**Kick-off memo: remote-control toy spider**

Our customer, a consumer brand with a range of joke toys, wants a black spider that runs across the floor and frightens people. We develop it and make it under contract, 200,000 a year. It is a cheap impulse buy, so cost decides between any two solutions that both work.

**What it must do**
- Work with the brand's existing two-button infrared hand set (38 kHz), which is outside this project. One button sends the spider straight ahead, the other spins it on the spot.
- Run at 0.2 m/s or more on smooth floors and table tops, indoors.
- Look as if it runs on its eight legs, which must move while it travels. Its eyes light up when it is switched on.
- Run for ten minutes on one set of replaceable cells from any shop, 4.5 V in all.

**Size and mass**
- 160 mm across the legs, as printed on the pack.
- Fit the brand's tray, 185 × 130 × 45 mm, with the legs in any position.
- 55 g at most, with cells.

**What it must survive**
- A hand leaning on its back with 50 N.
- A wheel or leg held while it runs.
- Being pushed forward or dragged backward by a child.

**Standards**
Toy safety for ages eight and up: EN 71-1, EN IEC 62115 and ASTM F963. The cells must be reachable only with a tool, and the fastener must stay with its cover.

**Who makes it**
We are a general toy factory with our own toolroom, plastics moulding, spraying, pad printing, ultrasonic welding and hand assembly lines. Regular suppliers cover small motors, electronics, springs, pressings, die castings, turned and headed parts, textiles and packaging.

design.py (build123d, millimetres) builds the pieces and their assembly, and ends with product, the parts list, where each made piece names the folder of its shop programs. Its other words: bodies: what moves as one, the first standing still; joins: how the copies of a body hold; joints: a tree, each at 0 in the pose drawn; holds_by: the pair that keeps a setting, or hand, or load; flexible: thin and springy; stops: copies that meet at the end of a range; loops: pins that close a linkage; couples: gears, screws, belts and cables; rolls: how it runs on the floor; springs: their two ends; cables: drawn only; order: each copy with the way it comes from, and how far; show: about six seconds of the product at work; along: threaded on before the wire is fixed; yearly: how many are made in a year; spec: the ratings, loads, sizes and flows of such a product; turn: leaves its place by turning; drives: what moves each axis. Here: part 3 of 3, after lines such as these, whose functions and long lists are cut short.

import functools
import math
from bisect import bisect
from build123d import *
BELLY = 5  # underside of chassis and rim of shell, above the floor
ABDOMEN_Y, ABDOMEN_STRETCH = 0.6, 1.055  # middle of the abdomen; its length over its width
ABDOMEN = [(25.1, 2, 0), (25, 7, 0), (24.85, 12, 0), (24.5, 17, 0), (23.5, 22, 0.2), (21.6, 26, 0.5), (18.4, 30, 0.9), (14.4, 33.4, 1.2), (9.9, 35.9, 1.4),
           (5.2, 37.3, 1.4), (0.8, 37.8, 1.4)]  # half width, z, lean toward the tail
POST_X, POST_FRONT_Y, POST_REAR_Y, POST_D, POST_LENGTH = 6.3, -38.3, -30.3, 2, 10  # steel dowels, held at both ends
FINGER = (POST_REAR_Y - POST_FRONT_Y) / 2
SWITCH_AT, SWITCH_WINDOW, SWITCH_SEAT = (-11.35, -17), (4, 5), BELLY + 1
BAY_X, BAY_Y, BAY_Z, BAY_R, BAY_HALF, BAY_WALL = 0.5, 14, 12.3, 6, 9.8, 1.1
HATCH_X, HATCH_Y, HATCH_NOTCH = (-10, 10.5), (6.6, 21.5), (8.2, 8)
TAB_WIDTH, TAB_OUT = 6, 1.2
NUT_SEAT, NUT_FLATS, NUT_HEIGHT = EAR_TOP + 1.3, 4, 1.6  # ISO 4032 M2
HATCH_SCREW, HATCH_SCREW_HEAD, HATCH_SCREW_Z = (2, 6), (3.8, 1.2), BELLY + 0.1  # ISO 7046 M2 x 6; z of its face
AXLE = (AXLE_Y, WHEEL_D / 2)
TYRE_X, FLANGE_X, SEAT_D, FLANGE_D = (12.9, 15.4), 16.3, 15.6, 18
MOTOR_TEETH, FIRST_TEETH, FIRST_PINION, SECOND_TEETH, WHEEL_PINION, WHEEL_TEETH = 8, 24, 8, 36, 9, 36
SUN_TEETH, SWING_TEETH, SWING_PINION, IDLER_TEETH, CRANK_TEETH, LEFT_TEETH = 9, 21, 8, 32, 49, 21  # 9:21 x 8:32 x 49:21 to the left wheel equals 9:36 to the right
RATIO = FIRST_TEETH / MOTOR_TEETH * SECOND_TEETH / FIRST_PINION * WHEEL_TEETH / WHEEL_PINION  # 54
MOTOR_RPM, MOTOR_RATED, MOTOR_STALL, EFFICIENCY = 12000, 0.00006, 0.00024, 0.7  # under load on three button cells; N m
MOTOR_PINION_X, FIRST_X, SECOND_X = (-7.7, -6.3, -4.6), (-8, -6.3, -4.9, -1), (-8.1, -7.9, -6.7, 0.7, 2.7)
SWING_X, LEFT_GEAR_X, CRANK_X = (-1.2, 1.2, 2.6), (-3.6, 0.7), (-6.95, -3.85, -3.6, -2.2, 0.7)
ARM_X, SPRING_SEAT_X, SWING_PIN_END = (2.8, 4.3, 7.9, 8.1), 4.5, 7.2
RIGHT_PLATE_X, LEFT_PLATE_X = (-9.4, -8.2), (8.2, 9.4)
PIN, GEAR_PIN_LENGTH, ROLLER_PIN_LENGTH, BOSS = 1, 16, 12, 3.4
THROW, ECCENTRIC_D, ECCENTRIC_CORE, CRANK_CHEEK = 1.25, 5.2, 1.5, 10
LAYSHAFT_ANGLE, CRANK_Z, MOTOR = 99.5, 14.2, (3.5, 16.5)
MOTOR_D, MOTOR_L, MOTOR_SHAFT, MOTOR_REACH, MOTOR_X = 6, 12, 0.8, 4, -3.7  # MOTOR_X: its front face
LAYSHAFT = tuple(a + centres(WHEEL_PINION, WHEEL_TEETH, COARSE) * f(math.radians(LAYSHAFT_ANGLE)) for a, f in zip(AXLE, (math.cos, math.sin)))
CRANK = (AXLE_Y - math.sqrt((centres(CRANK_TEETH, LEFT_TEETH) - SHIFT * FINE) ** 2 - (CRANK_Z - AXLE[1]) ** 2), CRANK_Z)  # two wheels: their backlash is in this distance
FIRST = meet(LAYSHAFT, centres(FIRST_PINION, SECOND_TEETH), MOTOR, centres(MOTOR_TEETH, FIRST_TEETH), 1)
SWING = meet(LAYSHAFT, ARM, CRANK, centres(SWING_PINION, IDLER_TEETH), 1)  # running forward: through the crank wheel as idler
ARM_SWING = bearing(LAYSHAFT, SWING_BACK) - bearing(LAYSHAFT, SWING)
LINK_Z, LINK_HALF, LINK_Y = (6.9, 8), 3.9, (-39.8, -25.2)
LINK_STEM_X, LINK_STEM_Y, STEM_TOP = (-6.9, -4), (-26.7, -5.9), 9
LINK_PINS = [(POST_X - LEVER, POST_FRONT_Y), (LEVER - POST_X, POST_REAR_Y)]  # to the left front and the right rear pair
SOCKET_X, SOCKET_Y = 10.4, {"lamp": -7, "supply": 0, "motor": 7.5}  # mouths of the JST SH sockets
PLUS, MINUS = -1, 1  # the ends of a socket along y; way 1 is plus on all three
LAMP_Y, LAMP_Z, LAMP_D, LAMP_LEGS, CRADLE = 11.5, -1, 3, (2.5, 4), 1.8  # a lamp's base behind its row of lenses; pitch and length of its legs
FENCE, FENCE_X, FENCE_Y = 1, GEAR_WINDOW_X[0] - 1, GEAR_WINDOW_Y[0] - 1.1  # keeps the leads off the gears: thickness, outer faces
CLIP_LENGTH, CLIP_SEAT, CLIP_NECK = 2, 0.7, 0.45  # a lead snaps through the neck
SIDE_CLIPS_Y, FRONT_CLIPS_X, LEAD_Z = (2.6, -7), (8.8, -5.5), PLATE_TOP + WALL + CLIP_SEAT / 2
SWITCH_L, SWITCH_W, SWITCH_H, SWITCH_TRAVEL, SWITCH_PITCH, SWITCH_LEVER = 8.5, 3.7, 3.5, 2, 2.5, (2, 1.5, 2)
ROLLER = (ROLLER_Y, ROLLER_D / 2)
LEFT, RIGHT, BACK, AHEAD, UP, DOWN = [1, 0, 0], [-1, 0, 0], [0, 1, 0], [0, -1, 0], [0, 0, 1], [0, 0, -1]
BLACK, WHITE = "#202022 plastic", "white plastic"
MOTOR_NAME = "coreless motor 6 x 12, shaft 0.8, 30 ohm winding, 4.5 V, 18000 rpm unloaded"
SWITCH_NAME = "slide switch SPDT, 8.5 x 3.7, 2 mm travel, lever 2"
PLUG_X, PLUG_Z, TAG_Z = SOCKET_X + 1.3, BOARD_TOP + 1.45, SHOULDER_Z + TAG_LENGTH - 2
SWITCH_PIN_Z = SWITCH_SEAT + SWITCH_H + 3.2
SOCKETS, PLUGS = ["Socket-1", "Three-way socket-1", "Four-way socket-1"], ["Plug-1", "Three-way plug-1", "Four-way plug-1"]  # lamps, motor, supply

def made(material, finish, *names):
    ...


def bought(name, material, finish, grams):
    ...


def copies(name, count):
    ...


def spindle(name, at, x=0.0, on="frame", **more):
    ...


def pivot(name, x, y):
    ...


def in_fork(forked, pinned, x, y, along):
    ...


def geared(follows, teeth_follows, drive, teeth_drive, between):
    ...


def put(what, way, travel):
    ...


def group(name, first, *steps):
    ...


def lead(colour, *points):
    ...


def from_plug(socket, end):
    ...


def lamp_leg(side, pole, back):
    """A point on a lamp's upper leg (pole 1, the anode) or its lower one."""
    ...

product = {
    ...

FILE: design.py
    "pieces": {
        **made("ABS", BLACK, "Shell", "Chassis", "Hatch", "Cover"),
        **made("PP", BLACK, "Left front legs", "Left rear legs", "Right front legs", "Right rear legs"),  # tough: a pushed leg bends against its stop, and springs back
        **made("PS", "clear", "Eye strip"),
        **made("PC", "#08060c plastic", "Dome"),  # dyed to pass infrared
        **made("acetal (POM)", WHITE, "Motor pinion", "First gear", "Second gear", "Wheel pinion", "Wheel gear", "Swing arm", "Swing gear", "Crank wheel", "Left gear", "Link"),
        **made("acetal (POM)", BLACK, "Right plate", "Left plate", "Right wheel", "Left wheel", "Roller"),
        "Clutch": {"folder": "clutch", "material": "acetal (POM)", "finish": BLACK, "flexible": True},
        **made("TPE", "black rubber", "Tyre"),
        **made("cold-heading steel C10C", "nickel", "Layshaft", "Swing pin", "Roller pin"),
        **made("bolt steel 23MnB4", "nickel", "Axle"),
        **made("spring steel", "steel", "Drag spring"),
        **made("FR4", "green", "Board"),
        "Contact": {"folder": "contact", "material": "stainless spring steel 301", "finish": "nickel", "flexible": True},
        "Motor": bought(MOTOR_NAME, "steel", "nickel", 1.33),
        "Motor shaft": bought(MOTOR_NAME, "steel", "steel", 0.05),
        "Switch": bought(SWITCH_NAME, "steel", "nickel", 0.24),
        "Switch lever": bought(SWITCH_NAME, "PA6", BLACK, 0.04),
        "Cell": bought("AG13 (LR44) alkaline button cell 1.5 V", "steel", "nickel", 2),
        "Receiver": bought("infrared receiver TSOP38238, 38 kHz, 2.5 to 5.5 V", "epoxy", "black plastic", 0.25),
        "Socket": bought("JST SH socket SM02B-SRSS-TB, 1 A", "PA6", "#e8e0c8 plastic", 0.05),
        "Three-way socket": bought("JST SH socket SM03B-SRSS-TB, 1 A", "PA6", "#e8e0c8 plastic", 0.06),
        "Four-way socket": bought("JST SH socket SM04B-SRSS-TB, 1 A", "PA6", "#e8e0c8 plastic", 0.08),
        "Plug": bought("JST SH plug SHR-02V-S, 1 A", "PA6", WHITE, 0.02),
        "Three-way plug": bought("JST SH plug SHR-03V-S, 1 A", "PA6", WHITE, 0.03),
        "Four-way plug": bought("JST SH plug SHR-04V-S, 1 A", "PA6", WHITE, 0.03),
        "Lamp": {"bought": "LED 3", "finish": "clear"},  # blue, with a beam of 60 degrees
        "Leg pin": {"bought": f"ISO2338 {POST_D}x{POST_LENGTH}"},
        "Gear pin": {"bought": f"ISO2338 {PIN}x{GEAR_PIN_LENGTH}"},
        **{name: {"bought": "TAPPING 1.7x6"} for name in ("Gearbox screw", "Cover screw", "Shell screw")},
        "Board screw": {"bought": "TAPPING 1.7x8"},
        "Hatch screw": {**bought("captive countersunk screw M2 x 6, waisted shank", "steel", "nickel", 0.15),
                        "threads": [{"male": True, "d": HATCH_SCREW[0], "pitch": 0.4, "from": [0, 0, HATCH_SCREW_Z - NUT_SEAT], "to": [0, 0, -HATCH_SCREW[1]]}]},
        "Retaining washer": {**bought("nylon retaining washer for M2, 1.6 x 3.2 x 0.25", "PA6", WHITE, 0.002), "flexible": True},
        "Hatch nut": {"bought": "ISO4032 M2"},
    },
    "bodies": {
        "frame": ["Chassis-1"],
        "right wheel": ["Right wheel-1", "Wheel gear-1", "Tyre-2"],
        "left wheel": ["Axle-1", "Left gear-1", "Clutch-1", "Left wheel-1", "Tyre-1"],  # one body as long as the clutch holds
        "layshaft": ["Layshaft-1", "Second gear-1", "Wheel pinion-1"],
        "first gear": ["First gear-1"],
        "rotor": ["Motor shaft-1", "Motor pinion-1"],
        "swing arm": ["Swing arm-1", "Swing pin-1", "Drag spring-1"],
        "swing gear": ["Swing gear-1"],
        "crank": ["Crank wheel-1"],
        "link": ["Link-1"],
        "left front legs": ["Left front legs-1"],
        "left rear legs": ["Left rear legs-1"],
        "right front legs": ["Right front legs-1"],
        "right rear legs": ["Right rear legs-1"],
        "roller": ["Roller-1"],
        "switch": ["Switch lever-1"],
    },
    "joins": [
        *([lens, "Shell-1", "glue"] for lens in ("Eye strip-1", "Eye strip-2", "Dome-1")),
        *([lamp_name, "Cover-1", "glue"] for lamp_name in copies("Lamp", 2)),
        *([part, "Board-1", "solder"] for part in ("Receiver-1", *SOCKETS)),
        *([*pair, "press"] for pair in zip(PLUGS, SOCKETS)),  # held by their friction ribs, and pulled by hand
        *([pin, "Chassis-1", "press"] for pin in ("Roller pin-1", *copies("Leg pin", 4))),
        *([pin, plate, "press"] for pin in copies("Gear pin", 2) for plate in ("Right plate-1", "Left plate-1")),
        ["Motor-1", "Left plate-1", "press"],
        ["Motor pinion-1", "Motor shaft-1", "press"],
        ["Swing pin-1", "Swing arm-1", "press"],
        *([gear, "Layshaft-1", "press"] for gear in ("Second gear-1", "Wheel pinion-1")),
        *([part, "Axle-1", "press"] for part in ("Left gear-1", "Clutch-1")),
        ["Wheel gear-1", "Right wheel-1", "press"],
        ["Tyre-1", "Left wheel-1", "press"],  # stretched over the bead
        ["Tyre-2", "Right wheel-1", "press"],
    ],
    "joints": [
        spindle("right wheel", AXLE, -sum(TYRE_X) / 2),
        spindle("left wheel", AXLE),
        spindle("layshaft", LAYSHAFT),
        spindle("first gear", FIRST, FIRST_X[1]),
        spindle("rotor", MOTOR, MOTOR_X),
        spindle("swing arm", LAYSHAFT, ARM_X[1], range=[0, ARM_SWING], holds_by="load"),  # the motor throws it from mesh to mesh, and the teeth hold it there
        spindle("swing gear", SWING, SWING_X[1], on="swing arm"),
        spindle("crank", CRANK),
        spindle("roller", ROLLER),
        {"name": "link", "type": "slide", "on": "frame", "moves": "link", "at": [0, sum(LINK_Y) / 2, sum(LINK_Z) / 2], "axis": BACK, "range": [-THROW, THROW]},
        pivot("left front legs", POST_X, POST_FRONT_Y),
        pivot("left rear legs", POST_X, POST_REAR_Y),
        pivot("right front legs", -POST_X, POST_FRONT_Y),
        pivot("right rear legs", -POST_X, POST_REAR_Y),
        {"name": "switch", "type": "slide", "on": "frame", "moves": "switch", "at": [*SWITCH_AT, SWITCH_SEAT], "axis": AHEAD, "range": [0, SWITCH_TRAVEL], "holds_by": ["Switch lever-1", "Switch-1"]},
    ],
    "stops": [
        *({"joint": "swing arm", "at": end, "between": ["Swing arm-1", "Left plate-1"]} for end in (0, ARM_SWING)),
        *({"joint": "switch", "at": end, "between": ["Switch lever-1", "Switch-1"]} for end in (0, SWITCH_TRAVEL)),
    ],
    # These are the meshes of running forward. With the motor reversed the swinging gear drives the left gear, and that the crank wheel
    # The swinging gear also rolls round the layshaft's pinion while the arm swings
    "couples": [
        geared("layshaft", WHEEL_PINION, "right wheel", WHEEL_TEETH, ["Wheel pinion-1", "Wheel gear-1"]),
        geared("first gear", FIRST_PINION, "layshaft", SECOND_TEETH, ["First gear-1", "Second gear-1"]),
        geared("rotor", MOTOR_TEETH, "first gear", FIRST_TEETH, ["Motor pinion-1", "First gear-1"]),
        geared("swing gear", SWING_TEETH, "layshaft", SUN_TEETH, ["Swing gear-1", "Second gear-1"]),
        geared("crank", IDLER_TEETH, "swing gear", SWING_PINION, ["Crank wheel-1", "Swing gear-1"]),
        geared("left wheel", LEFT_TEETH, "crank", CRANK_TEETH, ["Left gear-1", "Crank wheel-1"]),
    ],
    "loops": [
        {"between": ["link", "crank"], "type": "slot", "at": [sum(LINK_STEM_X) / 2, CRANK[0], CRANK[1] + THROW], "axis": LEFT, "along": UP},
        in_fork("left front legs", "link", *LINK_PINS[0], LEFT),
        in_fork("right rear legs", "link", *LINK_PINS[1], LEFT),
        in_fork("left rear legs", "left front legs", POST_X, POST_FRONT_Y + FINGER, BACK),
        in_fork("right rear legs", "right front legs", -POST_X, POST_FRONT_Y + FINGER, BACK),
    ],
    "springs": [{"copy": "Drag spring-1", "from": ["swing gear", [SWING_X[2], *SWING]], "to": ["swing arm", [SPRING_SEAT_X, *SWING]]}],
    "rolls": {"along": AHEAD, "wheels": [["right wheel", "Tyre-2"], ["left wheel", "Tyre-1"], ["roller", "Roller-1"]], "driven_by": "right wheel"},
    # The one motor drives both wheels and the legs: the ratings are for all of them together
    "drives": [{"joint": "right wheel", "by": ["Motor-1", "Motor shaft-1"], "rated": MOTOR_RATED * RATIO * EFFICIENCY, "peak": MOTOR_STALL * RATIO * EFFICIENCY, "speed": 6 * MOTOR_RPM / RATIO}],
    # Supply: 4.5 V from three AG13 cells; about 0.04 A running and 0.11 A stalled. The cells' own 10 ohm hold a short under 0.5 A, so there is no fuse.
    #   Plus runs from the right contact through the slide switch, which stops everything, to way 1 of the four-way plug J1; minus from the left contact to its way 4.
    #   Two Schottky diodes guard against reversed cells, and part the board into two rails.
    # Motor rail: DRV8837 bridge (1.8 A, with its own cut-outs), the motor's two leads in ways 1 and 3 of the three-way plug J2. No brake and no encoder.
    #   A suppressor holds this rail under 10 V when the toy is pushed along and the motor generates.
    # Lamps: on the motor rail through 180 ohm, about 3 mA each; two leads from the two-way plug J3 to the left one, and two from there to the right one.
    # Logic rail: 2 mA. Its 100 uF carry it through the dip of a start, and the motor's voltage cannot reach it.
    #   The receiver is fed through 100 ohm and 4.7 uF; an ATtiny10 decodes its output and sets the bridge.
    #   To change direction it shorts the motor for 50 ms, then starts it at full voltage
    "cables": [
        lead("red", ((BAY_X - BAY_HALF, BAY_Y - 1.5, TAG_Z), RIGHT), ((-12.4, 9.9, 25.6), [0.1, -1, 0.6]),
             *(((FENCE_X - CLIP_SEAT / 2, y + way * CLIP_LENGTH, LEAD_Z), AHEAD) for y, way in zip(SIDE_CLIPS_Y, (1.2, -0.6))),
             ((-12.3, -13.4, 25.4), [-0.3, -0.8, -0.7]), ((SWITCH_AT[0] - 0.3, SWITCH_AT[1] + 0.4, 19), [0.1, -0.2, -1]), ((*SWITCH_AT, SWITCH_PIN_Z), DOWN)),
        lead("red", from_plug("supply", PLUS), ((14.8, -4.6, 27), [0.1, -1, -0.4]), ((14, -10, LEAD_Z + 0.1), [-0.5, -1, 0]),
             *(((x + way * CLIP_LENGTH, FENCE_Y - CLIP_SEAT / 2, LEAD_Z), RIGHT) for x, way in zip(FRONT_CLIPS_X, (0.8, -0.6))),
             ((-9.7, -15.4, 26), [-0.5, -0.9, -0.6]), ((SWITCH_AT[0], SWITCH_AT[1] - SWITCH_PITCH, 20), DOWN), ((SWITCH_AT[0], SWITCH_AT[1] - SWITCH_PITCH, SWITCH_PIN_Z), DOWN)),
        lead("black", from_plug("supply", MINUS), ((15.2, 4.6, 27.2), [0.1, 1, -0.3]), ((15, 11, 26.3), [-0.1, 1, -0.3]), ((13.6, 15.6, 24.4), [-0.6, 1, -0.3]), ((BAY_X + BAY_HALF, BAY_Y + 3.2, TAG_Z + 1.4), RIGHT)),
        *(lead(colour, from_plug("motor", end), ((PLUG_X + 2.1, SOCKET_Y["motor"] + 0.7 * end, PLUG_Z - 2.1), DOWN), ((12.2, MOTOR[0] + 1.7 + end / 2, 20.5), [-0.2, -0.4, -1]),
               *(((x, MOTOR[0] + end / 2, MOTOR[1] + 0.4), RIGHT) for x in (LEFT_PLATE_X[1], MOTOR_X + MOTOR_L - 0.4))) for colour, end in (("red", PLUS), ("blue", MINUS))),
        lead("white", from_plug("lamp", PLUS), ((13.6, -9.8, 28), [-0.1, -1, -0.3]), ((11.2, -13.9, 26.9), [-0.5, -1, -0.3]), ((9.7, -17.6, 24.9), [-0.1, -1, -1]), (lamp_leg(1, 1, LAMP_LEGS[1]), AHEAD)),
        lead("black", from_plug("lamp", MINUS), ((14.4, -9.6, 27.6), [-0.1, -1, -0.3]), ((12, -14.2, 26.5), [-0.4, -1, -0.5]), ((10.7, -17.2, 22.6), [-0.2, -0.5, -1]), (lamp_leg(1, -1, LAMP_LEGS[1]), [-0.3, -1, -0.2])),
        *(lead(colour, (lamp_leg(1, pole, 2.5), RIGHT), *(((side * 4.5, y, z), [-1, 0, side * rise]) for side in (1, -1)), (lamp_leg(-1, pole, 2.5), RIGHT))
          for colour, pole, y, z, rise in (("white", 1, -22.3, 24.1, 0.1), ("black", -1, -24.2, 22.5, 0.2))),
    ],
    "order": [
        {"put": ["Chassis-1"]},
        put("Roller-1", DOWN, 10),
        put("Roller pin-1", LEFT, 25),
        put([*copies("Leg pin", 4), "Hatch nut-1"], UP, 20),
        # Contacts, switch and supply plug come as one harness, soldered on the bench. Its leads hang outside until the cover is on, and then snap into its clips
        put(copies("Contact", 2), UP, 20),
        put(["Switch-1", "Switch lever-1"], UP, 25),
        put("Link-1", UP, 25),
        group("right wheel", "Right wheel-1", put("Tyre-2", LEFT, 10), put("Wheel gear-1", LEFT, 8), put("Axle-1", RIGHT, 36)),
        group("left wheel", "Left wheel-1", put("Tyre-1", RIGHT, 10)),
        group("layshaft", "Layshaft-1", put("Wheel pinion-1", LEFT, 24)),
        group("swing arm", "Swing pin-1", put("Swing gear-1", LEFT, 14), put("Drag spring-1", LEFT, 12), put("Swing arm-1", LEFT, 12)),
        group("motor plate", "Left plate-1", put(["Motor-1", "Motor shaft-1"], RIGHT, 16), put("Motor pinion-1", RIGHT, 6)),
        group("gearbox", "Right plate-1", put(copies("Gear pin", 2), LEFT, 20), put("@layshaft", RIGHT, 23), put("Second gear-1", LEFT, 20), put("First gear-1", LEFT, 20),
              put("@right wheel", RIGHT, 32), put("Crank wheel-1", LEFT, 24), put("Left gear-1", LEFT, 22), put("@swing arm", LEFT, 20), put("@motor plate", LEFT, 26),
              put("Gearbox screw-1", LEFT, 16), put("@left wheel", LEFT, 12), put("Clutch-1", LEFT, 8)),
        put("@gearbox", UP, 30),
        put(["Left front legs-1", "Right rear legs-1"], UP, 30),
        put(["Right front legs-1", "Left rear legs-1"], UP, 35),
        put("Cover-1", UP, 30),
        put("Cover screw-1", UP, 25),
        put(copies("Lamp", 2), UP, 25),  # the two come with their leads and plug on
        group("board", "Board-1", put(["Receiver-1", *SOCKETS], UP, 10)),
        put("@board", UP, 15),
        put("Board screw-1", UP, 15),
        put(PLUGS, LEFT, 8),
        group("shell", "Shell-1", put("Dome-1", DOWN, 36), put(copies("Eye strip", 2), UP, 20)),
        put("@shell", UP, 40),
        put(copies("Shell screw", 4), DOWN, 15),
        *(put(cell_name, DOWN, 20) for cell_name in ("Cell-1", "Cell-3", "Cell-2")),
        put("Retaining washer-1", DOWN, 12),  # the toy lies on its back; the screw's thread passes through the washer once
        {"put": ["Hatch-1"], "turn": {"at": [HATCH_X[1] + TAB_OUT, BAY_Y, BELLY], "axis": AHEAD, "angle": 20}, "path": [[-1.5, 0, -0.55], [0, 0, -12]]},
        put("Hatch screw-1", DOWN, 14),
    ],
    "show": [
        {"move": {"switch": SWITCH_TRAVEL}, "seconds": 0.4},
        {"light": True, "seconds": 0.6},
        {"move": {"right wheel": 1080}, "seconds": 2},
        {"move": {"right wheel": 2880}, "seconds": 3},
    ],
    "spec": {"size": [160, 110, 40], "grams": 43, "volts": 4.5, "run_hours": 0.17,
             "loads": [{"joint": "right wheel", "newton_metres": MOTOR_STALL * RATIO * EFFICIENCY},  # a wheel held against the stalled motor
                       {"on": "Shell-1", "newtons": 50, "way": DOWN, "at": [0, ABDOMEN_Y, ABDOMEN[-1][1]]}]},  # a hand leaning on its back
}
